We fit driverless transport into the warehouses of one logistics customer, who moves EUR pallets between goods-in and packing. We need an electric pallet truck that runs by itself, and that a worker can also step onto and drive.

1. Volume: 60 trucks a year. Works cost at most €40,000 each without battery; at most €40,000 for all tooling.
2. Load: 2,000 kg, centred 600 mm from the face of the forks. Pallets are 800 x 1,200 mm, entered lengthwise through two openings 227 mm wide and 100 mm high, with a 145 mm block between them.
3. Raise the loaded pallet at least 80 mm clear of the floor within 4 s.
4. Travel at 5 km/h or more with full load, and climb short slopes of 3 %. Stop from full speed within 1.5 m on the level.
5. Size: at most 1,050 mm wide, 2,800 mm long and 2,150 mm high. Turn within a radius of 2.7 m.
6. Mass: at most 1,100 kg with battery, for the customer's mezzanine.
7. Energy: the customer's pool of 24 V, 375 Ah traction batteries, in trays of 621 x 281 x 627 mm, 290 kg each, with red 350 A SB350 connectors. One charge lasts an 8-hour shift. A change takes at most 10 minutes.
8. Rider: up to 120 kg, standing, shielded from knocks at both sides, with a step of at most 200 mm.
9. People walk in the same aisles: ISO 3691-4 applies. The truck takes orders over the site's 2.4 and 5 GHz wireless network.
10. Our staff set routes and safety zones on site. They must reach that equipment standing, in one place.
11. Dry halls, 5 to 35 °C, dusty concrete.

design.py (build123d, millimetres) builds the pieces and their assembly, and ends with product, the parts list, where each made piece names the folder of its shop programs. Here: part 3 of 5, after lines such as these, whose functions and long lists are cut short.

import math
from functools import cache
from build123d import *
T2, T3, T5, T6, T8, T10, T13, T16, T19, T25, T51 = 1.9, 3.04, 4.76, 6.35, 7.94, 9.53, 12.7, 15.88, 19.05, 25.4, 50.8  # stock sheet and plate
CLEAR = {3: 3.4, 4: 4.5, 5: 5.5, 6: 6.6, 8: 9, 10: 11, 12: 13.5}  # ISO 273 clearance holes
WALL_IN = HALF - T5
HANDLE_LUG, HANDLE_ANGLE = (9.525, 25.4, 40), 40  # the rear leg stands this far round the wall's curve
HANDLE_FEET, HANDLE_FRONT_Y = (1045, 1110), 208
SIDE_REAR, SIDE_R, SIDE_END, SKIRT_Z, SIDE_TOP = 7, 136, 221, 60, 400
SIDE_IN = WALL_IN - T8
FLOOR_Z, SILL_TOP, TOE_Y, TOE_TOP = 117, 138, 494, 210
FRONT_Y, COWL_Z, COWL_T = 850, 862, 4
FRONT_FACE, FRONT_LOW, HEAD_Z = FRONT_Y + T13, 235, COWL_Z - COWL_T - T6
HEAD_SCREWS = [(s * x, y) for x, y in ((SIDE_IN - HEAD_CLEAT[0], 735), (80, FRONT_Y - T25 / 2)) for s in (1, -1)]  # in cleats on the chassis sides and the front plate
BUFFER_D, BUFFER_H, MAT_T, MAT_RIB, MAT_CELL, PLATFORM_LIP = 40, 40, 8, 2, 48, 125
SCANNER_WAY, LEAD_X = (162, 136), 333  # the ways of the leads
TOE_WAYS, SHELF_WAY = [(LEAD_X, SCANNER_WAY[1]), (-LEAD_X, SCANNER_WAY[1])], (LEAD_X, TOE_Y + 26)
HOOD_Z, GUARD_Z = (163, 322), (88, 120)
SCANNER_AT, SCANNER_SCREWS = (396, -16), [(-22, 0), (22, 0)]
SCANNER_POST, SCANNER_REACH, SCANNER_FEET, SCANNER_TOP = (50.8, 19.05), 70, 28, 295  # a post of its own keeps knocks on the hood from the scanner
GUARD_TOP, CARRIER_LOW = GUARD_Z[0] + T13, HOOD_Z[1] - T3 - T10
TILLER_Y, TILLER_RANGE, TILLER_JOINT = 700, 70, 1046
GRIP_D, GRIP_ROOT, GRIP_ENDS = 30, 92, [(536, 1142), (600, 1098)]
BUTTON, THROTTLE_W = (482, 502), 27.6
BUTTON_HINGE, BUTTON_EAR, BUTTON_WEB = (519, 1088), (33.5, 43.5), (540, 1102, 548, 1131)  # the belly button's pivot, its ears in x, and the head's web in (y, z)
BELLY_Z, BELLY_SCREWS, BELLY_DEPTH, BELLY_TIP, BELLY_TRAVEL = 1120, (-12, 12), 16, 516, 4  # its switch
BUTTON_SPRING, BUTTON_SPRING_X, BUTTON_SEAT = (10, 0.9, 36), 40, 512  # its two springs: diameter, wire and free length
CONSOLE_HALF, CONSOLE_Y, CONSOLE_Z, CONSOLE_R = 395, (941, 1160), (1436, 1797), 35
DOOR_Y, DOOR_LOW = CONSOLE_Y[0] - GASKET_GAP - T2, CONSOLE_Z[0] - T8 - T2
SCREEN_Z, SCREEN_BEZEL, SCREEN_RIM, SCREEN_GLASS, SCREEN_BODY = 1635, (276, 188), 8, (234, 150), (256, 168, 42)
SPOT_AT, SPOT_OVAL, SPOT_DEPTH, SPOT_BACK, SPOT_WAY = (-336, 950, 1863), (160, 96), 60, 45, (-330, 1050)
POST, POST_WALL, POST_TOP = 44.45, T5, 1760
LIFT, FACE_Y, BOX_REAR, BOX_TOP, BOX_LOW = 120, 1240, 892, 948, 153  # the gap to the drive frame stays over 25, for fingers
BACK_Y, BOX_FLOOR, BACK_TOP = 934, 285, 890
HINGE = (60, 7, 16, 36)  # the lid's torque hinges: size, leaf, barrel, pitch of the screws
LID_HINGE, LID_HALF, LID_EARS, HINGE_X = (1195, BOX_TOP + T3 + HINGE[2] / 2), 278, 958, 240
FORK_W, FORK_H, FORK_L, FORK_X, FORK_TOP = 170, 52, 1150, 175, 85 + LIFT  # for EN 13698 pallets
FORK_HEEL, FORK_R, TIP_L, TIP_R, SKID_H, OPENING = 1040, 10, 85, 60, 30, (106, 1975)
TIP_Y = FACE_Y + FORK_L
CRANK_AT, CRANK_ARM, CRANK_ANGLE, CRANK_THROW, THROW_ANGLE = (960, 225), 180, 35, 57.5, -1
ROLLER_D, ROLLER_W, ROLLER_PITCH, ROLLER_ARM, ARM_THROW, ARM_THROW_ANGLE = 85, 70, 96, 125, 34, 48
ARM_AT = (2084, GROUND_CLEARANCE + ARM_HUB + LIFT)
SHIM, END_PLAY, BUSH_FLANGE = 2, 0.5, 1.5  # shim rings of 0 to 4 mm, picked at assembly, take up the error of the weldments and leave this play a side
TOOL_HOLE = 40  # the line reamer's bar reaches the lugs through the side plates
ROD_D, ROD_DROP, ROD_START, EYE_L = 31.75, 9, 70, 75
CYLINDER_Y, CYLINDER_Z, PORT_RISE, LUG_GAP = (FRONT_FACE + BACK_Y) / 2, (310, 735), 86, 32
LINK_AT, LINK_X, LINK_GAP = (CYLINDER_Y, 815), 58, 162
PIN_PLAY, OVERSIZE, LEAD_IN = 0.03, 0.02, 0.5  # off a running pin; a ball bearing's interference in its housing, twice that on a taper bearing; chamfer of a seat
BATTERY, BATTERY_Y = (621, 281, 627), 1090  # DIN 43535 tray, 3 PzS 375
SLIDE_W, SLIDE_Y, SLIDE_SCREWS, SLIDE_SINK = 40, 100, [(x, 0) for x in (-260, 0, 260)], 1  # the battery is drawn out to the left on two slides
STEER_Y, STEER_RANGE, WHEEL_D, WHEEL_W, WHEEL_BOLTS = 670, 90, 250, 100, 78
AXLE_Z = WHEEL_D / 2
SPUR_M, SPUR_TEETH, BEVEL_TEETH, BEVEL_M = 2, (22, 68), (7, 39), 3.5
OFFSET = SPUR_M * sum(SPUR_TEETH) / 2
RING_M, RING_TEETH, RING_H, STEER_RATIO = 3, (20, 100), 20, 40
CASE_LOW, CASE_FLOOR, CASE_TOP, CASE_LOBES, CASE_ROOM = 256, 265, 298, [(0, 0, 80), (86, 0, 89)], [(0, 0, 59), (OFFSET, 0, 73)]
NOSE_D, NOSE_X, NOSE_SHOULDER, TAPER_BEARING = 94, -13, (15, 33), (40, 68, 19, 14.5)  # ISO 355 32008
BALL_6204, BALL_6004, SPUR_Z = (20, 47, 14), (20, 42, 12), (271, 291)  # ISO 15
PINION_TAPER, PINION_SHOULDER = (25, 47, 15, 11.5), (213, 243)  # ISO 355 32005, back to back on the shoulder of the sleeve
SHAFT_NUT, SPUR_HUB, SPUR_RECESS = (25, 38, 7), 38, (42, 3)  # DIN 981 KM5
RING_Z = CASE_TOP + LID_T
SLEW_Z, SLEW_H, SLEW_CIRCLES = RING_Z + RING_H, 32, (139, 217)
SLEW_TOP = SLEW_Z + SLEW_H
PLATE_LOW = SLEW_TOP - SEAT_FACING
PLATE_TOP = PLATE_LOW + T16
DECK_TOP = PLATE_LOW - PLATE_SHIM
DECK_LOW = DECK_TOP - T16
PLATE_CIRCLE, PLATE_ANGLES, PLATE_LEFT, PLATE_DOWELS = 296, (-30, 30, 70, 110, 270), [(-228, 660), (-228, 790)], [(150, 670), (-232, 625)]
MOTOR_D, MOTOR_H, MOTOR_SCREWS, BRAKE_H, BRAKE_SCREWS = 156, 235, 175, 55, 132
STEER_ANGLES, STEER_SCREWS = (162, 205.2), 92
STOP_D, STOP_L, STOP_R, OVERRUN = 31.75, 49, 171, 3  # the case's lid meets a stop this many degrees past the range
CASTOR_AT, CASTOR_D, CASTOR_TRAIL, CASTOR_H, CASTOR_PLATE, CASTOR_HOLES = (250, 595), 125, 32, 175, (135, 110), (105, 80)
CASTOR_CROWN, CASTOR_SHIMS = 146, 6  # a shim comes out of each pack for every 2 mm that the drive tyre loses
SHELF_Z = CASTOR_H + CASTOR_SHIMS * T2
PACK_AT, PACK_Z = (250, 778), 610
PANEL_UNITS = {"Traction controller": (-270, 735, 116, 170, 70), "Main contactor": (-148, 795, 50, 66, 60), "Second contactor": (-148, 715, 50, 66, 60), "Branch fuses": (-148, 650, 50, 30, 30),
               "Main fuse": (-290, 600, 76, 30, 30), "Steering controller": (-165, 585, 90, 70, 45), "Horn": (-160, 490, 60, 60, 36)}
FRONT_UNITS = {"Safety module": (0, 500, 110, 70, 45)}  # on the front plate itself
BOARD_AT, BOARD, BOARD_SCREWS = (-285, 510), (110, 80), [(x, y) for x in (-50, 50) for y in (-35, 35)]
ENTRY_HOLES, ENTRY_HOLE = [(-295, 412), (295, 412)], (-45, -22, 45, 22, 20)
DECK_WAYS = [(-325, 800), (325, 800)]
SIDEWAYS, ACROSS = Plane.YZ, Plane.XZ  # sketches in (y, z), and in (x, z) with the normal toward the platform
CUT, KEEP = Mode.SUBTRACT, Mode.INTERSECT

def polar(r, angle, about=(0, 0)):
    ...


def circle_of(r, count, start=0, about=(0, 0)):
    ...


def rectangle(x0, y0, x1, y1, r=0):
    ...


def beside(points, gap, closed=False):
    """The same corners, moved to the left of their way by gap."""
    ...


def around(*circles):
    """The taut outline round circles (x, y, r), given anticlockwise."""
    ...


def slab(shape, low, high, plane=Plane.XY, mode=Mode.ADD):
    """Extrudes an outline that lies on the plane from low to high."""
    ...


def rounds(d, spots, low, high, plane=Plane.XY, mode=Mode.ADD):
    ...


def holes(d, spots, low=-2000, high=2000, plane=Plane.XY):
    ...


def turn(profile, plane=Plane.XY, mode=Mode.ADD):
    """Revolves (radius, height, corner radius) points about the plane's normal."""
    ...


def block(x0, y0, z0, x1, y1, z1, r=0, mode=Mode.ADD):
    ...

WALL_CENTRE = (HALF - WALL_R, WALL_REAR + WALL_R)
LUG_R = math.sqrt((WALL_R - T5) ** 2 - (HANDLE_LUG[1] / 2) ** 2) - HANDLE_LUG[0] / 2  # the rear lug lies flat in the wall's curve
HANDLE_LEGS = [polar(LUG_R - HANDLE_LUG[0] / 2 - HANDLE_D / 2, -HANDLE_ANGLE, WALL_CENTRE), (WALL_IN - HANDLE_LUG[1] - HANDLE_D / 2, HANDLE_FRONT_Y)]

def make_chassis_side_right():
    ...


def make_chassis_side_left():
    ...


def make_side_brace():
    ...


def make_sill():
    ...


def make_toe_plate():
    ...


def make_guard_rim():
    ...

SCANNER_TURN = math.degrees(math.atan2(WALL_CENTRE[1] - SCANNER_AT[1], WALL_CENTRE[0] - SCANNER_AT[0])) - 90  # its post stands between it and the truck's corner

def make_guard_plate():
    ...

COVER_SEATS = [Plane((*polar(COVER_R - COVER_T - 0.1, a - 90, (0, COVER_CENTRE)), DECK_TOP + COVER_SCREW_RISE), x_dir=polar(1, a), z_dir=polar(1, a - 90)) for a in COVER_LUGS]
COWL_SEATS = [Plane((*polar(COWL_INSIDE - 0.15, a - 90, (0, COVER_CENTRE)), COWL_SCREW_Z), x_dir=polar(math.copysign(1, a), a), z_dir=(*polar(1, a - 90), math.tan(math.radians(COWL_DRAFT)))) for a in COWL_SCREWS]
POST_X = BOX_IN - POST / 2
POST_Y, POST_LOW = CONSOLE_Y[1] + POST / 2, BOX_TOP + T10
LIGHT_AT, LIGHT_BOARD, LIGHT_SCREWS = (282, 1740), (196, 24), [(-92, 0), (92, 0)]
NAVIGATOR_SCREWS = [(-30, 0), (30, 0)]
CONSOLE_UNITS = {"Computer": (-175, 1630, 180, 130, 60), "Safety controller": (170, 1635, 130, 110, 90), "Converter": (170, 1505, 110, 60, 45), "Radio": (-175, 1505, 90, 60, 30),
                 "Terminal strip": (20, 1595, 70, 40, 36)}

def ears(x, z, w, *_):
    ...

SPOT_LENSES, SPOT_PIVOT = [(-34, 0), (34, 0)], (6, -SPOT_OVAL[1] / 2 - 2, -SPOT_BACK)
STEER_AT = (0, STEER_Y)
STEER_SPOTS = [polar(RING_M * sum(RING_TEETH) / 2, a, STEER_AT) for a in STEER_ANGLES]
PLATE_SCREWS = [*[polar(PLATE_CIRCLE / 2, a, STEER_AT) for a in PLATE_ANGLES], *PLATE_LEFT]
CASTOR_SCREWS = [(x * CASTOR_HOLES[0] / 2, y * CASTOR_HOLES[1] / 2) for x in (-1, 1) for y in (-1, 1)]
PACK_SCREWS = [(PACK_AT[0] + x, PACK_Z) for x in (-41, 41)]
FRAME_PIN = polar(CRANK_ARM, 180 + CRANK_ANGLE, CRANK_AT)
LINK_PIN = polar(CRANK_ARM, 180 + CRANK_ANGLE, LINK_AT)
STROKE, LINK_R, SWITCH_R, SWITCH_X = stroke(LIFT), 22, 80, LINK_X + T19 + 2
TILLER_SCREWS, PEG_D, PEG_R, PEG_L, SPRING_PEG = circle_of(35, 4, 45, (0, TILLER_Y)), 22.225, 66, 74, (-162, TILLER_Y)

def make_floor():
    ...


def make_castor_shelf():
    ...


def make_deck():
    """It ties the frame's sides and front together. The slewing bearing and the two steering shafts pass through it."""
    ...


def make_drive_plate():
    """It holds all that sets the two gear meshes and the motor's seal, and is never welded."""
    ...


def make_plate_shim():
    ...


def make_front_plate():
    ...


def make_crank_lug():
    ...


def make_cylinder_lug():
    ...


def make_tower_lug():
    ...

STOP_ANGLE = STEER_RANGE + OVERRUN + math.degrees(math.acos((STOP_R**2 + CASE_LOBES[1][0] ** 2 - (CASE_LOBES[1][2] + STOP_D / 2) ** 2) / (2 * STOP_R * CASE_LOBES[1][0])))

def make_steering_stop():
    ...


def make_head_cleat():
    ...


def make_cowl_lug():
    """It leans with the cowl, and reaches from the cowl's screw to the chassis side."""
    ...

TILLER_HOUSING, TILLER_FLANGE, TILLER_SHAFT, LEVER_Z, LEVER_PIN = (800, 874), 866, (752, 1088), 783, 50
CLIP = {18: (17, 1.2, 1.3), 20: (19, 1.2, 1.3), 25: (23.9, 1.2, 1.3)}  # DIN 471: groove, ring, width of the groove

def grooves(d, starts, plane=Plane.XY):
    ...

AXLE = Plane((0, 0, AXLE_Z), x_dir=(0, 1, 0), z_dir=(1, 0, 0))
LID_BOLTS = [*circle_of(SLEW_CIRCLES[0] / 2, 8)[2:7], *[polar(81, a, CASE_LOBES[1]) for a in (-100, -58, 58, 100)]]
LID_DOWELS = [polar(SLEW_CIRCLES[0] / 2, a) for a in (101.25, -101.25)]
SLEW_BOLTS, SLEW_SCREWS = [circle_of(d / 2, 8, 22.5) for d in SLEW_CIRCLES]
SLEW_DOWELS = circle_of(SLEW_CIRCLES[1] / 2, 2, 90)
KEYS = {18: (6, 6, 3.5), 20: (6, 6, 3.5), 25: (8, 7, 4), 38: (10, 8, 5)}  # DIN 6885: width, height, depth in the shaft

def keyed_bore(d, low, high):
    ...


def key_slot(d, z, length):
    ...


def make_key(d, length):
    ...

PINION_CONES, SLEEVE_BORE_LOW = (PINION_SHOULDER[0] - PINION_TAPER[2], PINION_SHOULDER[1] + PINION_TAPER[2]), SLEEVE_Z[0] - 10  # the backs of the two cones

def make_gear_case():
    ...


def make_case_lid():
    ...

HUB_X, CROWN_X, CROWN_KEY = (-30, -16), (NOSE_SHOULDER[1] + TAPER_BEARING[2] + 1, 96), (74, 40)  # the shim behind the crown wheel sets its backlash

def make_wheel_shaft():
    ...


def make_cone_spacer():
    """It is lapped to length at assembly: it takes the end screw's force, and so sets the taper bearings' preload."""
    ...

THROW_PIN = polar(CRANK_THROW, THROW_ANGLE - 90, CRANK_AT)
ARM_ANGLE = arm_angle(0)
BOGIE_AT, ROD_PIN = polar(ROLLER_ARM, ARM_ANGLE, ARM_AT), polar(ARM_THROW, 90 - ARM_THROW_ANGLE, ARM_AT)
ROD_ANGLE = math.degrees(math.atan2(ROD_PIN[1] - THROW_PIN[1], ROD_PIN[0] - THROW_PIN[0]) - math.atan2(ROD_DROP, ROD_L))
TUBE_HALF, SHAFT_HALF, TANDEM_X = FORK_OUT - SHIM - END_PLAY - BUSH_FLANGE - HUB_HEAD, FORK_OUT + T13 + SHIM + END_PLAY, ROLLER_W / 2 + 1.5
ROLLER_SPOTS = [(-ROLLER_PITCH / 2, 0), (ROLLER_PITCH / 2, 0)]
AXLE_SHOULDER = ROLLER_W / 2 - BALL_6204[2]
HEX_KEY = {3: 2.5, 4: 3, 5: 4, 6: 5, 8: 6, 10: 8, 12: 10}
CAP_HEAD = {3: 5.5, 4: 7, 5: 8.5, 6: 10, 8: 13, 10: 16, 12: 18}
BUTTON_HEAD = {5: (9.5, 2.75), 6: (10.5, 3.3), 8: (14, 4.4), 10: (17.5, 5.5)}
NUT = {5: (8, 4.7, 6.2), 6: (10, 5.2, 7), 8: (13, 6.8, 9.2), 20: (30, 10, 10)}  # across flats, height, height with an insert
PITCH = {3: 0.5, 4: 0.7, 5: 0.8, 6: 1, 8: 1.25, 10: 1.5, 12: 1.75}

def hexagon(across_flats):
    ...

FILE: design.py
@cache
def make_screw(standard, d, length):
    r = d / 2
    with BuildPart() as screw:
        if standard == "ISO4762":
            turn([(0, -length), (r - 0.4, -length), (r, 0.4 - length), (r, 0), (CAP_HEAD[d] / 2, 0), (CAP_HEAD[d] / 2, 0.9 * d), (CAP_HEAD[d] / 2 - 0.1 * d, d), (0, d)])
            slab(hexagon(HEX_KEY[d]), 0.45 * d, d, mode=CUT)
        elif standard == "ISO7380":
            w, h = BUTTON_HEAD[d]
            turn([(0, -length), (r - 0.4, -length), (r, 0.4 - length), (r, 0), (w / 2, 0), (w / 2, 0.15 * h), (0.44 * w, 0.45 * h), (0.22 * w, h), (0, h)])
            slab(hexagon(0.6 * d), 0.4 * h, h, mode=CUT)
        elif standard == "ISO10642":
            turn([(0, -length), (r - 0.4, -length), (r, 0.4 - length), (r, -0.62 * d), (1.12 * d, 0), (0, 0)])
            slab(hexagon(0.6 * d), -0.44 * d, 0, mode=CUT)
        elif standard == "ISO4026":
            turn([(0, -length), (r - 0.4, -length), (r, 0.4 - length), (r, -0.3), (r - 0.3, 0), (0, 0)])
            slab(hexagon(d / 2), -d / 2, 0, mode=CUT)
        elif standard == "ISO4017":
            rounds(d, [(0, 0)], -length, 0)
            slab(hexagon(1.5 * d), 0, 0.625 * d)
        else:
            turn([(0, -length), (0.4, -length), (r, 0.8 * d - length), (r, 0), (0.95 * d, 0), (0.95 * d, 0.48 * d), (0.62 * d, 0.83 * d), (0, 0.83 * d)])
    return screw.part


@cache
def make_nut(d):
    flats, high, whole = NUT[d]
    with BuildPart() as nut:
        slab(hexagon(flats), 0, high)
        rounds(0.9 * flats, [(0, 0)], 0, whole)
        holes(d, [(0, 0)])
    return nut.part


@cache
def make_turned(*profile):
    """A round bought part, from its half section."""
    with BuildPart() as part:
        turn(list(profile))
    return part.part


def make_ring(bore, d, low, high):
    return make_turned(*rectangle(bore / 2, low, d / 2, high))


def make_bush(bore, length):
    r, seat = bore / 2, (bore + 3.06) / 2  # 0.06 tight in its H7 seat
    end = BUSH_FLANGE - length
    return make_turned((r, end), (r + 1.3, end), (seat, end + 0.6), (seat, 0), (r + 5, 0), (r + 5, BUSH_FLANGE), (r + 0.8, BUSH_FLANGE), (r, 0.7))


WRAPPED_BUSH_BORE = 25  # shaft diameter
WRAPPED_BUSH_OD = 28  # housing bore
WRAPPED_BUSH_L = 20  # length
WRAPPED_BUSH_WALL = 1.5  # wall thickness
WRAPPED_BUSH_CH = 1  # length of the 20 degree lead-in outside


def make_wrapped_bush_bush():
    lead = WRAPPED_BUSH_CH * math.tan(math.radians(20))
    with BuildPart() as bush:
        Cylinder(WRAPPED_BUSH_OD / 2, WRAPPED_BUSH_L, align=(Align.CENTER, Align.CENTER, Align.MIN))
        chamfer(bush.edges().filter_by(GeomType.CIRCLE), WRAPPED_BUSH_CH, lead, reference=bush.faces().filter_by(GeomType.CYLINDER)[0])
        Cylinder(WRAPPED_BUSH_BORE / 2, 3 * WRAPPED_BUSH_L, mode=Mode.SUBTRACT)
        chamfer(bush.edges().filter_by(GeomType.CIRCLE).filter_by(lambda e: abs(e.radius - WRAPPED_BUSH_BORE / 2) < 0.01), 0.2 * WRAPPED_BUSH_WALL)
        with Locations((0, -WRAPPED_BUSH_OD / 2, 0)):
            Box(0.1 + 0.008 * WRAPPED_BUSH_OD, WRAPPED_BUSH_OD, 3 * WRAPPED_BUSH_L, mode=Mode.SUBTRACT)  # the joint
    return bush.part


def make_seal():
    return make_turned((35.3, 0), (36.15, 0.8), (36.15, 8), (33, 8), (33, 2.2), (27.4, 2.2), (27.4, 7.6), (26.8, 7.6), (24.7, 5.8), (26.6, 2.2), (26.8, 0))


CLIP_RING = {18: (3.9, 2.4, 3.6), 20: (4, 2.6, 3.6), 25: (4.4, 3, 4.2)}  # DIN 471: height of the lugs, width of the back, gap


@cache
def make_circlip(d):
    (groove, t, _), (lug, back, gap) = CLIP[d], CLIP_RING[d]
    r, x = groove / 2, gap / 2 + 2
    with BuildPart() as ring:
        with BuildSketch() as flat:
            with Locations((0, 0.2 * back)):
                Circle(r + 0.8 * back)
            with Locations((-x, -0.6 * r), (x, -0.6 * r)):
                Rectangle(4, r + lug, align=(Align.CENTER, Align.MAX))
            Circle(r + lug, mode=KEEP)
            Circle(r, mode=CUT)
            Rectangle(gap, r + 2 * lug, align=(Align.CENTER, Align.MAX), mode=CUT)
            fillet(flat.vertices(), 0.15 * back)
        extrude(amount=t)
        holes(2, [(s * x, -math.sqrt((r + lug - 2) ** 2 - x**2)) for s in (-1, 1)])
    return ring.part


def make_shaft_nut():
    bore, d, high = SHAFT_NUT
    with BuildPart() as nut:
        turn([(bore / 2, 0), (d / 2, 0), (d / 2, high - 1.7), (d / 2 - 3, high), (bore / 2, high)])
        with PolarLocations(d / 2, 4):
            Box(4, 5, 2 * high, mode=CUT)
    return nut.part


def make_breather():
    with BuildPart() as breather:
        turn([(0, -8), (4.5, -8), (5, -7.5), (5, 0), (5, 7), (7, 7), (7, 14, 2), (0, 14)])
        slab(hexagon(14), 0, 5)
        holes(4, [(0, 0)], -8, 8)
        holes(2, [(0, 6)], plane=ACROSS)
    return breather.part


def make_dowel(length):
    return make_turned((0, 0), (3.2, 0), (4, 0.8), (4, length - 0.8), (3.2, length), (0, length))


def make_spring_pin(length):
    """Drawn closed, as it sits in its hole."""
    end = length / 2
    with BuildPart() as pin:
        turn([(1.8, -end), (2.4, -end), (3, 1.3 - end), (3, end - 1.3), (2.4, end), (1.8, end)])
        block(-0.36, -4, -end, 0.36, 0, end, mode=CUT)
    return pin.part


@cache
def make_ball_rings(bore, d, w):
    middle = bore + 0.32 * (d - bore)
    return make_ring(bore, middle, 0, w), make_ring(middle + 0.1, d, 0, w)


@cache
def make_taper_rings(bore, d, w, cup):
    """The cone with its rollers, and the cup, whose back is at z = 0."""
    front, small, large, back = [(bore + share * (d - bore)) / 2 for share in (0.36, 0.57, 0.83, 0.5)]
    return (make_turned((bore / 2, 0), (front, 0), (small + 0.1, 1), (large, cup + 0.5), (back, w), (bore / 2, w)),
            make_turned((small, 0), (d / 2 - 1, 0), (d / 2, 1), (d / 2, cup), (large, cup)))


def make_slewing_inner():
    with BuildPart() as ring:
        turn([(57.5, 0), (88.7, 0), (88.7, 8), (96.9, 16), (88.7, 24), (88.7, SLEW_H - 4), (57.5, SLEW_H - 4)])
        with Locations(*[(x, y, SLEW_H - 4) for x, y in SLEW_BOLTS]):
            CounterBoreHole(4.5, 7, 8.6)
    return ring.part


def make_slewing_outer():
    with BuildPart() as ring:
        turn([(89.2, 4), (120, 4), (120, SLEW_H), (89.2, SLEW_H), (89.2, 23.7), (97.1, 16), (89.2, 8.3)])
        holes(8, SLEW_SCREWS)
        holes(8, SLEW_DOWELS, SLEW_H - 12, SLEW_H)
    return ring.part


BEVEL_SLOPE, BEVEL_RADII = BEVEL_TEETH[0] / BEVEL_TEETH[1], (46, BEVEL_M * BEVEL_TEETH[1] / 2)


def make_crown_wheel():
    inner, outer = BEVEL_RADII
    with BuildPart() as crown:
        turn([(0, CROWN_X[0]), (26, CROWN_X[0]), (26, 66), (outer, 66), (outer, OFFSET - outer * BEVEL_SLOPE), (inner, OFFSET - inner * BEVEL_SLOPE), (inner - 2, 76), (30, 76), (30, CROWN_X[1]), (0, CROWN_X[1])])
        holes(42, [(0, 0)], 0, CROWN_X[0] + 1.5)
        keyed_bore(38, 0, 100)
    return crown.part


NUT_Z = SPUR_Z[1] - SPUR_RECESS[1]
SPUR_KEY, PINION_END = ((PINION_CONES[1] + NUT_Z) / 2, 28), NUT_Z + SHAFT_NUT[2] + 1


def make_bevel_pinion():
    (inner, outer), r = BEVEL_RADII, PINION_TAPER[0] / 2
    with BuildPart() as pinion:
        turn([(0, AXLE_Z + inner), (inner * BEVEL_SLOPE - 0.2, AXLE_Z + inner), (outer * BEVEL_SLOPE - 0.2, AXLE_Z + outer), (12, AXLE_Z + outer + 1), (16, AXLE_Z + outer + 1.5), (16, PINION_CONES[0]),
              (r + OVERSIZE / 2, PINION_CONES[0]), (r + OVERSIZE / 2, PINION_CONES[1]), (r, PINION_CONES[1]), (r, PINION_END - 1), (r - 1, PINION_END), (0, PINION_END)])
        key_slot(PINION_TAPER[0], *SPUR_KEY)
    return pinion.part


def make_wheel_centre():
    w = WHEEL_W / 2
    with BuildPart() as centre:
        turn([(25, HUB_X[0] - 12), (80, HUB_X[0] - 12), (88, -w), (100, -w), (100, w), (92, w), (90, HUB_X[0], 8), (25, HUB_X[0])])
        holes(CLEAR[12], circle_of(WHEEL_BOLTS / 2, 5))
    return centre.part


def make_tread(bore, d, w, edge):
    return make_turned((bore / 2, -w / 2), (d / 2, -w / 2, edge), (d / 2, w / 2, edge), (bore / 2, w / 2))


def make_roller_core():
    w, seat = ROLLER_W / 2, (BALL_6204[1] - OVERSIZE) / 2
    return make_turned((seat, -w), (30, -w), (30, w), (seat, w), (seat, AXLE_SHOULDER), (20.5, AXLE_SHOULDER), (20.5, -AXLE_SHOULDER), (seat, -AXLE_SHOULDER))


MOTOR_TOP, TERMINALS = PLATE_TOP + MOTOR_H, [(-MOTOR_D / 2 - 22, y, PLATE_TOP + 195) for y in (-42, -22, -2)]
ENCODER_Z, ENCODER_SCREWS, BRAKE_BOLTS = MOTOR_TOP + BRAKE_H, [(-36, 0), (36, 0)], circle_of(BRAKE_SCREWS / 2, 3, 90)
STEER_CASES = [(76, 210), (66, 80)]  # diameter and height of the gear motor and of the angle sensor

def make_motor_stator():
    r = MOTOR_D / 2
    with BuildPart() as stator:
        turn([(27, PLATE_TOP - 4), (49.97, PLATE_TOP - 4), (49.97, PLATE_TOP), (98, PLATE_TOP), (98, PLATE_TOP + 12), (r, PLATE_TOP + 12), (r, MOTOR_TOP), (13, MOTOR_TOP), (13, MOTOR_TOP - 25), (45, MOTOR_TOP - 25),
              (45, PLATE_TOP + 25), (25.1, PLATE_TOP + 25), (25.1, PLATE_TOP), (27, PLATE_TOP)])
        for z in range(40, 180, 14):
            turn(rectangle(r - 6, PLATE_TOP + z, r, PLATE_TOP + z + 7), mode=CUT)
        block(TERMINALS[0][0], -54, PLATE_TOP + 178, -50, 10, PLATE_TOP + 212, 3)
        holes(CLEAR[8], circle_of(MOTOR_SCREWS / 2, 4, 45), SLEW_TOP, PLATE_TOP + 13)
        holes(6, BRAKE_BOLTS, MOTOR_TOP - 16, MOTOR_TOP)
    return stator.part


def make_motor_rotor():
    low, top = SPUR_Z[0] - 4.5, ENCODER_Z + 30
    with BuildPart() as rotor:
        turn([(0, low), (8.5, low), (9, low + 0.5), (9, SPUR_Z[1] + 1), (23, SPUR_Z[1] + 1), (25, SPUR_Z[1] + 5), (25, PLATE_TOP + 28), (44.5, PLATE_TOP + 28), (44.5, MOTOR_TOP - 28), (12.5, MOTOR_TOP - 28),
              (12.5, MOTOR_TOP + 30), (6, MOTOR_TOP + 30), (6, top), (0, top)])
        grooves(18, [SPUR_Z[0] - 2.3])
        key_slot(18, sum(SPUR_Z) / 2, 20)
        key_slot(25, MOTOR_TOP + 14, 20)
    return rotor.part


def make_brake_body():
    with BuildPart() as body:
        turn([(21.5, 10.3), (73.5, 10.3), (73.5, 18), (72, 18), (72, 18.6), (74, 18.6), (74, BRAKE_H - 1.5), (72.5, BRAKE_H), (21.5, BRAKE_H)])
        rounds(11, BRAKE_BOLTS, 0, 11)
        holes(6.4, BRAKE_BOLTS)
        holes(4, ENCODER_SCREWS, BRAKE_H - 10, BRAKE_H)
    return body.part


def make_brake_disc():
    with BuildPart() as disc:
        turn([(0, 0.1), (59.5, 0.1), (59.5, 10.1), (21, 10.1), (21, 25), (0, 25)])
        keyed_bore(25, 0, 25)
    return disc.part


def make_sensor_case(d, high, hub, ears_at, screw):
    """A hollow-shaft encoder with its torque arm."""
    with BuildPart() as case:
        rounds(d, [(0, 0)], 0, high)
        for x, y in ears_at:
            slab(around((0, 0, 14), (x, y, 1.3 * screw)), 0, 3)
        holes(hub + 0.2, [(0, 0)])
        holes(CLEAR[screw], ears_at)
    return case.part


def make_sensor_hub(bore, high):
    with BuildPart() as hub:
        turn(rectangle(bore / 2, 0.5, bore / 2 + 3, high + 7))
        holes(3, [(0, high + 3.5)], 0, bore, ACROSS)
    return hub.part


def make_flanged_case(d, high):
    """The case of the steering gear motor, or of the angle sensor."""
    with BuildPart() as case:
        turn([(14.1, PLATE_TOP - 4), (34.97, PLATE_TOP - 4), (34.97, PLATE_TOP), (54, PLATE_TOP), (54, PLATE_TOP + 8), (d / 2, PLATE_TOP + 8), (d / 2, PLATE_TOP + 0.42 * high), (d / 2 - 2, PLATE_TOP + 0.42 * high),
              (d / 2 - 2, PLATE_TOP + high, 3), (0, PLATE_TOP + high), (0, PLATE_TOP + 30.1), (14.1, PLATE_TOP + 30.1)])
        rounds(18, [(0, 0)], PLATE_TOP + high, PLATE_TOP + high + 12)
        holes(CLEAR[8], circle_of(STEER_SCREWS / 2, 4, 45))
    return case.part


@cache
def make_output_shaft():
    with BuildPart() as shaft:
        turn([(0, RING_Z - 5.5), (9.5, RING_Z - 5.5), (10, RING_Z - 5), (10, SLEW_Z + 2), (14, SLEW_Z + 2), (14, PLATE_TOP + 30), (0, PLATE_TOP + 30)])
        grooves(20, [RING_Z - 3.3])
        key_slot(20, RING_Z + RING_H / 2, 20)
    return shaft.part


def make_castor_plate():
    with BuildPart() as plate:
        block(-CASTOR_PLATE[0] / 2, -CASTOR_PLATE[1] / 2, CASTOR_H - 8, CASTOR_PLATE[0] / 2, CASTOR_PLATE[1] / 2, CASTOR_H, 10)
        turn([(0, CASTOR_H - 8), *[(r, CASTOR_CROWN + z) for r, z in ((0, -6), (20, -6), (20, -0.1), (12, -0.1), (12, 8.1), (42, 8.1))], (42, CASTOR_H - 8)])
        holes(CLEAR[10], CASTOR_SCREWS)
    return plate.part


def make_castor_fork():
    with BuildPart() as fork:
        turn(rectangle(12.1, CASTOR_CROWN, 41, CASTOR_CROWN + 8))
        for x in (-36, 30):
            slab([(-19, CASTOR_CROWN + 2), (CASTOR_TRAIL - 19, 48, 14), (CASTOR_TRAIL + 20, 48, 14), (CASTOR_TRAIL + 14, 100, 40), (19, CASTOR_CROWN + 2)], x, x + 6, SIDEWAYS)
        for d, half in ((20, 30), (12, 44)):
            rounds(d, [(CASTOR_TRAIL, CASTOR_D / 2)], -half, half, SIDEWAYS)
        for x in (-30, 26):
            rounds(98, [(CASTOR_TRAIL, CASTOR_D / 2)], x, x + 4, SIDEWAYS)  # thread guards
        for x in (-43.5, 36):
            slab([(CASTOR_TRAIL + u, CASTOR_D / 2 + v) for u, v in hexagon(18)], x, x + 7.5, SIDEWAYS)
    return fork.part


PISTON, BARREL_TOP = (214, 237), 263  # from the lower pin, with the forks raised


def make_cylinder_barrel():
    with BuildPart() as barrel:
        turn([(0, 50), (28, 50), (30, 52), (30, BARREL_TOP - 2), (28, BARREL_TOP), (15.05, BARREL_TOP), (15.05, PISTON[1]), (25, PISTON[1]), (25, PISTON[0] - STROKE), (0, PISTON[0] - STROKE)])
        slab(around((0, 0, 23), (0, 36, 18)), -15, 15, SIDEWAYS)
        rounds(26, [(0, PORT_RISE)], 26, 40, ACROSS)  # G3/8 port in the base, which is drilled through to the floor of the bore
        holes(10, [(0, PORT_RISE)], -6, 40, ACROSS)
        holes(8, [(0, 0)], PORT_RISE, PISTON[0] - STROKE)
        holes(25.05, [(0, 0)], plane=SIDEWAYS)
    return barrel.part


def make_piston_rod():
    top = CYLINDER_Z[1] - CYLINDER_Z[0]
    with BuildPart() as rod:
        turn([(0, PISTON[0]), (24.95, PISTON[0]), (24.95, PISTON[1]), (15, PISTON[1]), (15, top - 20), (0, top - 20)])
        slab(around((0, top - 22, 16), (0, top, 23)), -15, 15, SIDEWAYS)
        holes(25.05, [(0, top)], plane=SIDEWAYS)
    return rod.part


def make_rod_end():
    with BuildPart() as body:
        rounds(50, [(0, 0)], -9, 9, SIDEWAYS)
        turn([(0, 20), (11, 20), (11, 32), (10, 36), (10, ROD_START + 29), (9, ROD_START + 30), (0, ROD_START + 30)])
        Sphere(17.53, mode=CUT)
    return body.part


def make_rod_ball():
    with BuildPart() as ball:
        Sphere(17.5)
        block(-20, -20, -14, 20, 20, 14, mode=KEEP)
        holes(20, [(0, 0)])
    return ball.part


PACK_HOLES, PACK_DEPTH = [(x - PACK_AT[0], 0) for x, _ in PACK_SCREWS], (PACK_AT[1] - FRONT_Y, PACK_AT[1] - FRONT_Y + 22)


def make_power_pack():
    with BuildPart() as pack:
        block(-62, -62, -30, 62, FRONT_Y - PACK_AT[1], 30, 4)  # valve block
        rounds(114, [(0, 0)], -42, -30)  # spigot for the tank
        turn([(0, 30), (57, 30), (57, 170), (59, 170), (59, 205, 12), (0, 205)])  # motor
        rounds(34, [(20, 0)], 62, 112, ACROSS)  # lowering solenoid
        rounds(24, [(-20, 0)], -74, -62, SIDEWAYS)  # G3/8 port
        block(-38, -88, 122, 2, -40, 178, 5)  # start contactor
        rounds(14, [(14, 150)], 50, 72, ACROSS)  # minus terminal
        holes(10, PACK_HOLES, *PACK_DEPTH, ACROSS)
    return pack.part


def make_oil_tank():
    with BuildPart() as tank:
        turn([(0, -185), (60, -185, 20), (60, -30), (57, -30), (57, -182, 17), (0, -182)])
        rounds(30, [(0, -60)], 58, 84, ACROSS)  # filler
    return tank.part


def make_battery():
    w, d, h = BATTERY
    with BuildPart() as battery:
        block(-w / 2, -d / 2, 0, w / 2, d / 2, h, 5)
        chamfer(battery.faces().sort_by(Axis.Z)[0].edges(), 3)
        block(4 - w / 2, 4 - d / 2, h - 35, w / 2 - 4, d / 2 - 4, h, mode=CUT)
        cells = [((i - 1) * 200, (j - 1.5) * 68) for i in range(3) for j in range(4)]
        rounds(36, cells, h - 35, h - 17)
        rounds(20, [(x + s * 62, y) for x, y in cells for s in (-1, 1)], h - 35, h - 23)
    return battery.part


def make_unit(w, h, deep, screw):
    """A boxed electrical unit with two ears."""
    with BuildPart() as unit:
        block(-w / 2, -h / 2, 0, w / 2, h / 2, deep, w / 2 - 0.5 if w == h else 4)
        chamfer(unit.faces().sort_by(Axis.Z)[-1].edges(), 2)
        block(-w / 2 - 16, -9, 0, w / 2 + 16, 9, 5, 4)
        if w > 100 and h > 100:
            for k in range(-4, 5):
                block(k * 11 - 3, -h / 2, deep - 10, k * 11 + 3, h / 2, deep, mode=CUT)  # cooling fins
        holes(CLEAR[screw], ears(0, 0, w))
    return unit.part


PLUG, PLUG_LAP, PLUG_PITCH, PLUG_SCREWS = (70, 108, 33), 33, 35, [(0, -55), (0, -29.6)]  # a half of an SB350 connector; mated, the two lap so far
PLUG_AT, CABLE_CLAMP, CLAMP_PITCH = (-190, 781), (-190, 648), 29
SCANNER_H = SCANNER_TOP - 108


def make_connector_half():
    """Its lap is centred on y = 0, and its leads leave toward -y; the other half is the same, turned over."""
    w, long, deep = PLUG
    with BuildPart() as half:
        block(-w / 2, PLUG_LAP / 2 - long, -deep / 2, w / 2, PLUG_LAP / 2, deep / 2)
        fillet(half.edges().filter_by(Axis.Y), 4)
        block(-w / 2, -PLUG_LAP / 2, 0, w / 2, PLUG_LAP / 2, deep / 2, mode=CUT)
        block(-28, PLUG_LAP / 2, -12, 28, PLUG_LAP / 2 + 8, -4)  # its nose, and the pocket for the other half's
        block(-28.2, -PLUG_LAP / 2 - 8.2, 3.8, 28.2, -PLUG_LAP / 2, 12.2, mode=CUT)
        holes(7, PLUG_SCREWS)
    return half.part


def make_scanner():
    """It hangs upside down from its levelling bracket, with its window in the housing's slot."""
    with BuildPart() as scanner:
        turn([(0, -SCANNER_H), (44, -SCANNER_H, 4), (44, 12 - SCANNER_H), (41, 12 - SCANNER_H), (46, 56 - SCANNER_H), (51, 56 - SCANNER_H), (51, -45, 6), (0, -45)])
        block(-32, -19, -45, 32, 19, 0, 6)
        holes(5, SCANNER_SCREWS, -14, 0)
    return scanner.part


def make_navigator():
    with BuildPart() as navigator:
        turn([(0, 0), (46, 0), (46, 16), (40, 18), (38, 36), (42, 36), (42, 48, 8), (0, 48)])
        holes(5, NAVIGATOR_SCREWS, 0, 12)
    return navigator.part


CONTACT_BLOCK, BUTTON_FACE = (30, 42, 45), [(15, 0), (15, 9), (13, 11), (11.5, 11), (11.5, 10), (0, 10)]


def make_operator(*face, reach=16):
    """The head of a 22 mm control, from the half section of what stands out."""
    return make_turned((0, -reach), (11, -reach), (11, 0), *face)


def make_key_switch():
    with BuildPart() as switch:
        turn([(0, -16), (11, -16), (11, 0), (15, 0), (15, 8), (12, 11), (12, 18), (0, 18)])
        slab(around((0, 18, 4), (0, 32, 11)), -1.5, 1.5, SIDEWAYS)
        holes(5, [(0, 37)], plane=SIDEWAYS)
    return switch.part


@cache
def make_contact_block(w, h, deep):
    with BuildPart() as contacts:
        rounds(30, [(0, 0)], -8, 0)
        block(-w / 2, -h / 2, -deep, w / 2, h / 2, -8, 3)
        holes(22, [(0, 0)], -16, 0)
    return contacts.part


def make_marker_lamp():
    with BuildPart() as lamp:
        slab(around((0, -24, 9), (0, 24, 9)), 0, 8)
        fillet(lamp.faces().sort_by(Axis.Z)[-1].edges(), 3)
        rounds(12, [(0, 0)], -12, 0)
    return lamp.part


@cache
def make_hexagon(flats, high, bore, stud=0):
    """A panel nut; with a stud, a male-female pillar."""
    with BuildPart() as part:
        slab(hexagon(flats), 0, high)
        if stud:
            rounds(bore, [(0, 0)], -stud, 0)
        holes(bore, [(0, 0)], max(high - 3 * bore, 2) if stud else 0, high)
    return part.part


def make_door_lock():
    with BuildPart() as lock:
        turn([(0, -18), (4, -18), (4, DOOR_Y - CONSOLE_Y[0]), (6, DOOR_Y - CONSOLE_Y[0]), (6, 0), (14, 0), (14, 2), (11, 5), (9, 5), (9, 3), (0, 3)])
        block(-2, -7, 3, 2, 7, 6)
    return lock.part


def make_hinge_leaf(side, low, high):
    """A leaf of a torque hinge, whose barrel reaches from low to high along the pin."""
    size, t, barrel, pitch = HINGE
    inner = barrel / 2 + 0.3
    with BuildPart() as leaf:
        with Locations((side * (size / 2 + inner) / 2, 0, t / 2)):
            Box(size / 2 - inner, size, t)
        fillet(leaf.edges().filter_by(Axis.Z).sort_by(lambda e: side * e.center().X)[-2:], 3)
        chamfer(leaf.faces().sort_by(Axis.Z)[-1].edges().sort_by(lambda e: side * e.center().X)[1:], 0.6)
        with Locations((side * (inner + 0.1) / 2, (low + high) / 2, t / 2)):
            Box(inner + 0.1, high - low, t)
        rounds(barrel, [(0, barrel / 2)], -high, -low, ACROSS)
        holes(8.04, [(0, barrel / 2)], -high, -low, ACROSS)
        with Locations(*[(side * pitch / 2, s * pitch / 2, t) for s in (-1, 1)]):
            CounterSinkHole(3.2, 6.4, counter_sink_angle=90)
    return leaf.part


def make_hinge_pin():
    with BuildPart() as pin:
        rounds(8, [(0, HINGE[2] / 2)], 0.5 - HINGE[0] / 2, HINGE[0] / 2 - 0.5, ACROSS)
    return pin.part


def make_oil_plug():
    with BuildPart() as plug:
        turn([(0, -8), (4.5, -8), (5, -7.5), (5, 0), (0, 0)])
        slab(hexagon(5), -4, 0, mode=CUT)
    return plug.part


def make_buffer():
    with BuildPart() as buffer:
        rounds(BUFFER_D, [(0, 0)], 0, BUFFER_H)
        rounds(8, [(0, 0)], -23, 0)
        holes(8, [(0, 0)], BUFFER_H - 8, BUFFER_H)
    return buffer.part


def make_edge_grommet():
    hole = rectangle(*ENTRY_HOLE)
    with BuildPart() as grommet:
        slab(hole, -T13, 0)
        slab(beside(hole, -3, closed=True), 0, 2)
        slab(beside(hole, 2, closed=True), -T13, 2, mode=CUT)
    return grommet.part


def make_blind_grommet(d, t):
    r = d / 2
    return make_turned((0, 0), (r - 2, 0), (r - 2, -t), (r - 0.4, -t), (r + 0.15, 0.6 - t), (r + 0.15, 0), (r + 2.5, 0), (r + 2.5, 2, 0.8), (0, 2))


def make_cable_clamp():
    with BuildPart() as clamp:
        block(-26.5, -15, 0, 26.5, 15, 27, 2)
        holes(12, [(s * CLAMP_PITCH / 2, 13.5) for s in (-1, 1)], plane=ACROSS)
        holes(CLEAR[8], [(0, 0)])
    return clamp.part


def make_neck_plug():
    """Four barbed fingers catch behind the neck's wall."""
    with BuildPart() as plug:
        turn([(0, 1.1), (3.5, 1), (3.5, -8), (3.8, -8), (4.4, -6.6), (3.9, -6), (3.9, 0), (6, 0), (6, 0.3), (3, 1.5, 8), (0, 1.5)])
        with PolarLocations(4, 4):
            Box(3, 2, 8, align=(Align.CENTER, Align.CENTER, Align.MAX), mode=CUT)
    return plug.part


def make_post_plug():
    with BuildPart() as plug:
        block(-POST / 2, -POST / 2, 0, POST / 2, POST / 2, 4, 6)
        block(POST_WALL - POST / 2, POST_WALL - POST / 2, -14, POST / 2 - POST_WALL, POST / 2 - POST_WALL, 0, 2)
    return plug.part


def make_belly_switch():
    """Its plunger points along z."""
    with BuildPart() as switch:
        block(-17, -9, 0, 17, 9, BELLY_DEPTH, 2)
        holes(8.1, [(0, 0)], BELLY_DEPTH - 3, BELLY_DEPTH)
        holes(10.1, [(0, 0)], BELLY_DEPTH - 6 - BELLY_TRAVEL, BELLY_DEPTH - 3)
        holes(3.2, [(x, 0) for x in BELLY_SCREWS])
    return switch.part


def make_belly_plunger():
    tip = BUTTON_WEB[0] - BELLY_TIP
    return make_turned((0, BELLY_DEPTH - 6), (5, BELLY_DEPTH - 6), (5, BELLY_DEPTH - 3), (4, BELLY_DEPTH - 3), (4, tip, 3), (0, tip))


# ---------------------------------------------------------------- places
UP, DOWN, RIGHT, LEFT, AHEAD, BEHIND = (0, 0, 1), (0, 0, -1), (1, 0, 0), (-1, 0, 0), (0, 1, 0), (0, -1, 0)
HERE, FLIP, SIDES = Location(), Rot(180, 0, 0), (1, -1)
PIECES, PLACES = {}, {}


def level(z):
    return Pos(0, 0, z)


def sideways(x):
    return Location(SIDEWAYS.offset(x))


def across(y):
    return Location(ACROSS.offset(-y))


def pair(x, t):
    """A plate on each side, x from the middle."""
    return [sideways(x), sideways(-x - t)]


def both(z):
    """A flat piece on the right, and turned over on the left."""
    return [level(z), level(z) * Rot(0, 180, 0)]


def flanks(x, spots):
    """On both flanks, with z pointing out."""
    return [sideways(s * x) * Pos(*spot) * Rot(0, 90 - 90 * s, 0) for s in SIDES for spot in spots]


def on(bases, spots, z=0, way=HERE):
    return [base * Pos(x, y, z) * way for base in (bases if isinstance(bases, list) else [bases]) for x, y in spots]


def off(bases, z, way=HERE):
    return on(bases, [(0, 0)], z, way)


def faces(middles, half):
    """Both faces of each part, with z pointing out."""
    return [middle * way * level(half) for middle in middles for way in (HERE, FLIP)]


def twice(spots):
    return [(s * x, y) for s in SIDES for x, y in spots]


def in_forks(spot, angle=0):
    return [sideways(s * FORK_X) * Pos(*spot) * Rot(0, 0, angle) for s in SIDES]


def put(name, part, entry, places):
    PLACES[name] = places if isinstance(places, list) else [places]
    PIECES[name] = entry if "bought" in entry else {"folder": name.lower().replace(" ", "_"), **entry}
    return [place * part for place in PLACES[name]]


def screws(name, size, places, finish="zinc steel"):
    standard, d, length = size.replace("M", "").replace("x", " ").split()
    return put(name, make_screw(standard, float(d), float(length)), {"bought": size, "finish": finish}, places)


def nuts(name, d, places):
    return put(name, make_nut(d), {"bought": f"ISO7040 M{d}", "finish": "zinc steel"}, places)


def made(material, finish):
    return {"material": material, "finish": finish}


def bought(name, grams, finish="zinc steel", material="steel", *threads):
    return {"bought": name, "grams": grams, "finish": finish, "material": material, **({"threads": [t for some in threads for t in some]} if threads else {})}


def thread(male, d, spots, start, end, plane=Plane.XY, pitch=None):
    return [{"male": male, "d": d, "pitch": pitch or PITCH[d], "from": tuple(plane.from_local_coords((x, y, start))), "to": tuple(plane.from_local_coords((x, y, end)))} for x, y in spots]


def clips(name, d, places):
    groove, t, width = CLIP[d]
    return put(name, make_circlip(d), {**bought(f"shaft circlip DIN 471 {d} x {t}, groove {groove} x {width}", round(d / 15, 1), "blackened steel", "spring steel"), "flexible": True}, places)


def bushes(name, d, length, places):
    return put(name, make_bush(d, length), bought(f"flanged composite bush {d} x {d + 3} x {length}, flange {d + 10}", round(d * length / 22), "bronze"), places)


def shim_rings(name, d, places):
    outside = {20: 28, 25: 35}[d]
    return put(name, make_ring(d + 0.06, outside, 0, SHIM), bought(f"shim ring {d} x {outside} x {SHIM}, steel, DIN 988", round((outside**2 - d**2) * SHIM / 162, 1), "steel"), places)


def keys(name, d, length, places, steel="steel C45"):
    w, h, deep = KEYS[d]
    seat = Location(Plane((d / 2 - deep, 0, 0), x_dir=UP, z_dir=RIGHT))
    return put(name, make_key(d, length), bought(f"parallel key DIN6885 A {w} x {h} x {length}, {steel}", round(w * h * length / 135), "ground steel", steel), off(places, 0, seat))


def spring_pins(name, places, length=36):
    return put(name, make_spring_pin(length), bought(f"slotted spring pin ISO 8752 6 x {length}, heavy duty", round(0.13 * length, 1), "blackened steel", "spring steel"), places)


def grommets(name, d, t, places):
    r = d / 2
    grommet = make_turned((r - 2, -t), (r - 0.4, -t), (r + 0.15, 0.6 - t), (r + 0.15, 0), (r + 2.5, 0), (r + 2.5, 2, 0.8), (r - 2, 2, 0.8))
    return put(name, grommet, bought(f"rubber grommet for a {d:g} mm hole, bore {d - 4:g}, {t:.0f} mm long", round(d * (t + 4) / 140, 1), "black rubber", "rubber EPDM"), places)


def control(name, part, kind, finish, places):
    return put(name, part, bought(kind, 25, finish, "plastic", thread(True, 22, CENTRE, 0, -16, pitch=1.5)), places)


def contacts(name, size, kind, grams, places):
    return put(name, make_contact_block(*size), bought(kind, grams, "dark grey plastic", "plastic", thread(False, 22, CENTRE, 0, -16, pitch=1.5)), places)


def sensors(name, kind, places):
    return put(name, make_turned((0, -SENSOR_L), (6, -SENSOR_L), (6, 0), (4, 0), (4, 10), (0, 10)), bought(kind, 30, "nickel", "brass", thread(True, 12, CENTRE, 0, -SENSOR_L, pitch=1)), places)


def thin_nuts(name, places):
    return put(name, make_hexagon(18, 6, 12), {"bought": "ISO4035 M12x1", "finish": "zinc steel"}, places)


def units(name, kind, grams, finish, *twins):
    table, base, screw = next(mount for mount in MOUNTS if name in mount[0])
    return put(name, make_unit(*table[name][2:], screw), bought(kind, grams, finish, "electronics"), on(base, [table[one][:2] for one in (name, *twins)]))


CENTRE, SENSOR_L = [(0, 0)], 45
STEERING, TILLER = Pos(*STEER_AT), Pos(0, TILLER_Y)
WHEEL, PINION = STEERING * Location(AXLE), STEERING * Pos(OFFSET, 0) * Rot(0, 0, 180 / SPUR_TEETH[1])
STEER_UNITS = [Pos(*spot) for spot in STEER_SPOTS]
SLEEVE = STEERING * Pos(OFFSET, 0)
PINION_TAPERS = [SLEEVE * level(PINION_SHOULDER[0]) * FLIP, SLEEVE * level(PINION_SHOULDER[1])]
STEER_SHAFTS = [place * Rot(0, 0, angle + 180 / RING_TEETH[0]) for place, angle in zip(STEER_UNITS, STEER_ANGLES)]
TAPERS = [WHEEL * level(NOSE_SHOULDER[0]) * FLIP, WHEEL * level(NOSE_SHOULDER[1])]
CASTORS = on(HERE, twice([CASTOR_AT]))
CASTOR_WHEELS = [castor * sideways(0) * Pos(CASTOR_TRAIL, CASTOR_D / 2) for castor in CASTORS]
FORKS = on(HERE, twice([(FORK_X, 0)]))
CRANK_AXIS = sideways(0) * Pos(*CRANK_AT)
FRAME_PINS, THROW_PINS, ROD_PINS, ARMS, BOGIES = in_forks(FRAME_PIN), in_forks(THROW_PIN), in_forks(ROD_PIN), in_forks(ARM_AT, ARM_ANGLE), in_forks(BOGIE_AT)
RODS = [fork * Pos(0, *THROW_PIN) * Rot(ROD_ANGLE - 90, 0, 0) for fork in FORKS]
ROLLERS, TANDEMS = on(BOGIES, ROLLER_SPOTS), faces(BOGIES, TANDEM_X)
ROLLER_BEARINGS = faces(ROLLERS, AXLE_SHOULDER)
LINK_PINS, CYLINDER_PINS = on(sideways(0), [LINK_PIN, LINK_AT]), on(sideways(0), [(CYLINDER_Y, z) for z in CYLINDER_Z])
CYLINDER, PACK = Pos(0, CYLINDER_Y, CYLINDER_Z[0]), Pos(*PACK_AT, PACK_Z)
PANEL_FACE, CONSOLE_FACE, DOOR_FACE = across(FRONT_Y - T6), across(CONSOLE_Y[1] - T5), across(DOOR_Y)
MOUNTS = [(PANEL_UNITS, PANEL_FACE, 5), (FRONT_UNITS, across(FRONT_Y), 5), (CONSOLE_UNITS, CONSOLE_FACE, 4)]
BOARD_POSTS = on(PANEL_FACE * Pos(*BOARD_AT), BOARD_SCREWS)
SCANNERS = [Pos(s * SCANNER_AT[0], SCANNER_AT[1]) * Rot(0, 0, s * SCANNER_TURN) for s in SIDES]
TIPS = on(FORKS, [(0, TIP_Y - TIP_L)])
HANDLE_WAY = Vector(HANDLE_LEGS[1]) - Vector(HANDLE_LEGS[0])
HANDLES = [Location(Plane((s * HANDLE_LEGS[0][0], HANDLE_LEGS[0][1], 0), x_dir=(s * HANDLE_WAY.X, HANDLE_WAY.Y, 0), z_dir=UP)) for s in SIDES]
HANDLE_LUGS = [Pos(s * x, y, foot + 25) * Rot(0, 0, s * angle) for s in SIDES
               for (x, y), foot, angle in zip((polar(LUG_R, -HANDLE_ANGLE, WALL_CENTRE), (WALL_IN - HANDLE_LUG[1] / 2, HANDLE_FRONT_Y)), HANDLE_FEET, (-HANDLE_ANGLE, 90))]
COVER_FEET, COWL_FEET = [[Location(seat) for seat in seats] for seats in (COVER_SEATS, COWL_SEATS[::-1])]
TILLER_BEARINGS = [TILLER * level(z) for z in (TILLER_HOUSING[0], TILLER_HOUSING[1] - BALL_6004[2])]
TILLER_SENSOR = TILLER * level(HEAD_Z - PEG_L) * FLIP
THROTTLES = on(pair(GRIP_ROOT - THROTTLE_W - 0.2, THROTTLE_W), GRIP_ENDS[:1])
BELLY_SWITCH, BUTTON_SPRINGS = across(BUTTON_WEB[0]) * Pos(0, BELLY_Z), twice([(BUTTON_SPRING_X, BELLY_Z)])
BATTERY_LOW, SLIDES = BOX_FLOOR + T6, on(HERE, [(0, BATTERY_Y + s * SLIDE_Y) for s in SIDES], BOX_FLOOR)
BATTERY_TOP, CONNECTOR = BATTERY_LOW + BATTERY[2], across(BACK_Y - PLUG[2] / 2) * Pos(*PLUG_AT)
HINGES = on(HERE, twice([(HINGE_X, LID_HINGE[0])]), BOX_TOP + T3, Rot(0, 0, -90))
POSTS = on(HERE, twice([(POST_X, POST_Y)]))
SCREEN, SPOT = DOOR_FACE * Pos(0, SCREEN_Z), Pos(SPOT_AT) * Rot(90, 0, 0)
SPOT_BOLT = SPOT * Pos(SPOT_PIVOT) * sideways(0)
LIGHTS = on(across(CONSOLE_Y[0] + 8 + 1.6), twice([LIGHT_AT]))
ROOF, CEILING = level(CONSOLE_Z[1]), level(CONSOLE_Z[1] - T2)

BLACK, GREY = "#1e1e20 paint", "#a6a6a4 paint"
FRAME_STEEL, BLACK_STEEL, GREY_STEEL = made("structural steel S355", BLACK), made("mild steel S235", BLACK), made("mild steel S235", GREY)
RUBBER, NITRILE, FOAM, OPAL = made("rubber NR", "#2b2a28 rubber"), made("rubber NBR", "black rubber"), made("foam", "#161618 plastic"), made("acrylic", "#f2f4ff plastic")
PANEL_ALLOY, BAR_ALLOY, BADGE_BRASS, GREY_ABS = made("aluminium 5052-H32", "aluminium"), made("aluminium 6061-T6", "aluminium"), made("brass C360", "chrome"), made("ABS", "#9a9a98 plastic")
SHAFT_STEEL, RING_STEEL, SPRING_STEEL, LAMINATE = made("alloy steel 42CrMo4", "steel"), made("steel C45", "steel"), made("stainless steel 304", "stainless steel"), made("FR4", "green plastic")
BLACK_SHEET, GREY_SHEET, ZINC_STEEL = made("steel DC01", BLACK), made("steel DC01", GREY), made("mild steel S235", "zinc steel")
OILED_C45, PIN_STEEL, GEAR_STEEL = made("steel C45", "blackened steel"), made("alloy steel 42CrMo4", "ground steel"), made("case-hardening steel 16MnCr5", "steel")  # 42CrMo4 bar is bought quenched and tempered
BLACK_ALLOY, WALL_STEEL = made("aluminium 5052-H32", BLACK), made("structural steel S355", GREY)
NYLON, BLACK_ABS, IRON, ACETAL = made("PA12", "#1a1a1a plastic"), made("ABS", "#111113 plastic"), made("ductile iron", "#3a3a3e paint"), made("acetal (POM)", "black plastic")
SHIM_STEEL = made("stainless steel 304", "stainless steel")
TORQUE_HINGE = "torque hinge 60 x 60, left, 3 N m, for M6"
MOTOR = "three-phase AC traction motor 24 V 2.5 kW, 2200 rpm, 24 N m peak"
STEER_MOTOR = f"servo gear motor 24 V 0.4 kW with {STEER_RATIO}:1 planetary gearbox and encoder"
ANGLE_SENSOR, TILLER_ENCODER = "absolute multi-turn steering angle sensor, two channels, CANopen Safety, PL d, 24 V 1 W", "hollow-shaft tiller angle sensor, two channels, 24 V 0.5 W"
ENCODER, BRAKE = "hollow-shaft safety encoder, sine and cosine, PL d, 24 V 0.7 W", "spring-applied brake 32 N m, 24 V 40 W, bore 25"
BEVEL_SET, SLEWING = "spiral bevel gearbox set 7:39, module 3.5, lapped pair", "sealed four-point slewing bearing 115 x 240 x 32"
TAPER, SEAL = "taper roller bearing 32008, 40 x 68 x 19", "rotary shaft seal 50 x 72 x 8, type A, nbr"
SMALL_TAPER, BELLY = "taper roller bearing 32005, 25 x 47 x 15", "plunger safety switch 24 V 1 A, two opening contacts"
DRIVE_WHEEL, LOAD_ROLLER = "drive wheel 250 x 100, polyurethane on cast iron, 5 holes", "load roller 85 x 70, polyurethane on steel"
# Each castor stands 4 mm into its travel and bears 1.1 kN, which leaves 6 kN of the unladen drive end on the drive wheel; a mm of wear or of floor takes 0.16 kN off that
CASTOR = "sprung stabiliser castor 125 x 50, polyurethane, spring preloaded to 800 N, 80 N/mm, 15 mm travel, 500 kg on its stop"
RAM = "single-acting hydraulic cylinder 50/30 x 118, 210 bar, G3/8, with flow control"
# With the friction of pins, rollers and seals the rated load takes 153 bar at most; the relief valve opens at 118 % of that, and refuses a pallet of more than about 2,500 kg
POWER_PACK = "hydraulic power pack 24 V 2.2 kW, 6 l/min, with start contactor, check valve, 180 bar relief valve and lowering solenoid"
ROD_END, SPOT_LAMP = "rod end M20 x 1.5, male, long shank, bore 20, wide ball", "blue LED warning spot, twin lens, 24 V 8 W"
STOP_BUTTON, PILOT_LAMP = "emergency stop button 22 mm, twist to release, two opening contacts, 24 V 3 A", "LED pilot lamp 22 mm, 24 V 0.5 W"
KEY_SWITCH, PUSH_BUTTON, START_BUTTON = [f"{kind} 22 mm, one closing contact, 24 V 3 A" for kind in ("key selector switch", "white push button", "lit green push button")]
TOUCHSCREEN, ISOLATOR = "touchscreen panel 10.4 inch, 24 V 12 W", "emergency battery isolator switch 24 V 250 A, with red mushroom knob"
CONNECTOR_350 = "two-pole battery connector SB350, 350 A, red for 24 V, a mated pair"

if __name__ == "__main__":
    assembly = Compound(children=[
        # Drive frame
        *put("Floor", make_floor(), FRAME_STEEL, level(FLOOR_Z - T6)),  # Floor
        *put("Chassis side right", make_chassis_side_right(), FRAME_STEEL, HERE),  # Chassis side right
        *put("Chassis side left", make_chassis_side_left(), FRAME_STEEL, HERE),  # Chassis side left
        *put("Side brace", make_side_brace(), FRAME_STEEL, pair(SIDE_IN - T8, T8)),  # Side brace
        *put("Sill", make_sill(), FRAME_STEEL, across(SIDE_REAR + T8)),  # Sill
        *put("Toe plate", make_toe_plate(), FRAME_STEEL, across(TOE_Y)),  # Toe plate
        *put("Castor shelf", make_castor_shelf(), FRAME_STEEL, both(SHELF_Z + T13 / 2)),  # Castor shelf
        *put("Deck", make_deck(), FRAME_STEEL, level(DECK_LOW)),  # Deck
        *put("Front plate", make_front_plate(), FRAME_STEEL, across(FRONT_FACE)),  # Front plate

        *put("Crank lug", make_crank_lug(), FRAME_STEEL, pair(FORK_X - T25 / 2, T25)),  # Crank lug
        *put("Cylinder lug", make_cylinder_lug(), FRAME_STEEL, [lug * Pos(CYLINDER_Y, z) * Rot(0, 0, a) for z, a in zip(CYLINDER_Z, (0, 180)) for lug in pair(LUG_GAP / 2, T13)]),  # Cylinder lug
        *put("Tower lug", make_tower_lug(), FRAME_STEEL, pair(LINK_GAP / 2, T13)),  # Tower lug
        *put("Head cleat", make_head_cleat(), BLACK_STEEL, [Pos(*spot, HEAD_Z) * Rot(0, 0, a) for spot, a in zip(HEAD_SCREWS, (90, -90, -90, 90))]),  # Head cleat
        *put("Cowl lug", make_cowl_lug(), BLACK_STEEL, off(COWL_FEET, 0, Rot(-90, 0, 0))),  # Cowl lug
        *put("Steering stop", make_steering_stop(), BLACK_STEEL, on(HERE, [polar(STOP_R, s * STOP_ANGLE, STEER_AT) for s in SIDES], DECK_LOW - STOP_L)),  # Steering stop
        *put("Guard plate", make_guard_plate(), FRAME_STEEL, both(GUARD_Z[0] + T13 / 2)),  # Guard plate
        *put("Guard rim", make_guard_rim(), BLACK_STEEL, both((GUARD_TOP + GUARD_Z[1]) / 2)),  # Guard rim
        *bushes("Lug bush", 20, 11.5, faces(FRAME_PINS, T25 / 2)),  # Lug bush
        *grommets("Side grommet", 16, T8, off(flanks(SIDE_IN, [SCANNER_WAY]), 0, FLIP)),  # Side grommet
        *grommets("Toe grommet", 20, T6, on(across(TOE_Y), TOE_WAYS, 0, FLIP)),  # Toe grommet
        *grommets("Shelf grommet", 20, T13, on(HERE, twice([SHELF_WAY]), SHELF_Z + T13)),  # Shelf grommet
        *grommets("Deck grommet", 24, T16, on(HERE, DECK_WAYS, DECK_TOP)),  # Deck grommet
        *put("Edge grommet", make_edge_grommet(), bought("oval rubber grommet for a 90 x 44 mm hole, 13 mm long", 10, "black rubber", "rubber EPDM"), on(across(FRONT_FACE), ENTRY_HOLES, 0, FLIP)),  # Edge grommet
        *put("Side plug", make_blind_grommet(TOOL_HOLE, T8), bought("blind rubber grommet for a 40 mm hole, 8 mm long", 7, "black rubber", "rubber EPDM"), flanks(WALL_IN, [FRAME_PIN, LINK_PIN])),  # Side plug
        *put("Plate dowel", make_dowel(30), {"bought": "ISO2338 8x30"}, on(HERE, PLATE_DOWELS, DECK_LOW)),  # Plate dowel
        *put("Plate shim", make_plate_shim(), SHIM_STEEL, on(HERE, PLATE_SCREWS, DECK_TOP)),  # Plate shim
        *put("Drive plate", make_drive_plate(), FRAME_STEEL, level(PLATE_LOW)),  # Drive plate
        *screws("Plate screw", "ISO4762 M12x35", on(HERE, PLATE_SCREWS, PLATE_TOP)),  # Plate screw
        # Drive unit
        *put("Gear case", make_gear_case(), IRON, STEERING),  # Gear case
        *put("Case lid", make_case_lid(), FRAME_STEEL, STEERING * level(CASE_TOP)),  # Case lid
        *put("Lid dowel", make_dowel(40), {"bought": "ISO2338 8x40"}, on(STEERING, LID_DOWELS, CASE_TOP - 11)),  # Lid dowel
        *screws("Case lid screw", "ISO10642 M8x30", on(STEERING, LID_BOLTS, RING_Z)),  # Case lid screw
        *put("Shaft seal", make_seal(), bought(SEAL, 37, "black rubber", "rubber NBR"), [WHEEL * level(NOSE_X), STEERING * level(RING_Z - 1) * FLIP]),  # Shaft seal
        *put("Taper cup", make_taper_rings(*TAPER_BEARING)[1], bought(TAPER, 89, "ground steel", "bearing steel 100Cr6"), TAPERS),  # Taper cup
        *put("Taper cone", make_taper_rings(*TAPER_BEARING)[0], bought(TAPER, 181, "ground steel", "bearing steel 100Cr6"), TAPERS),  # Taper cone
        *put("Wheel shaft", make_wheel_shaft(), SHAFT_STEEL, WHEEL),  # Wheel shaft
        *put("Cone spacer", make_cone_spacer(), OILED_C45, WHEEL * level(NOSE_SHOULDER[0])),  # Cone spacer
        *put("Crown shim", make_ring(40.06, 50, 0, 1), bought("shim ring 40 x 50 x 1, steel, DIN 988", 5.5, "steel"), WHEEL * level(CROWN_X[0] - 1)),  # Crown shim
        *keys("Crown key", 38, CROWN_KEY[1], WHEEL * level(CROWN_KEY[0]), "alloy steel 42CrMo4"),  # Crown key
        *put("Crown wheel", make_crown_wheel(), bought(BEVEL_SET, 1700, "steel"), WHEEL),  # Crown wheel
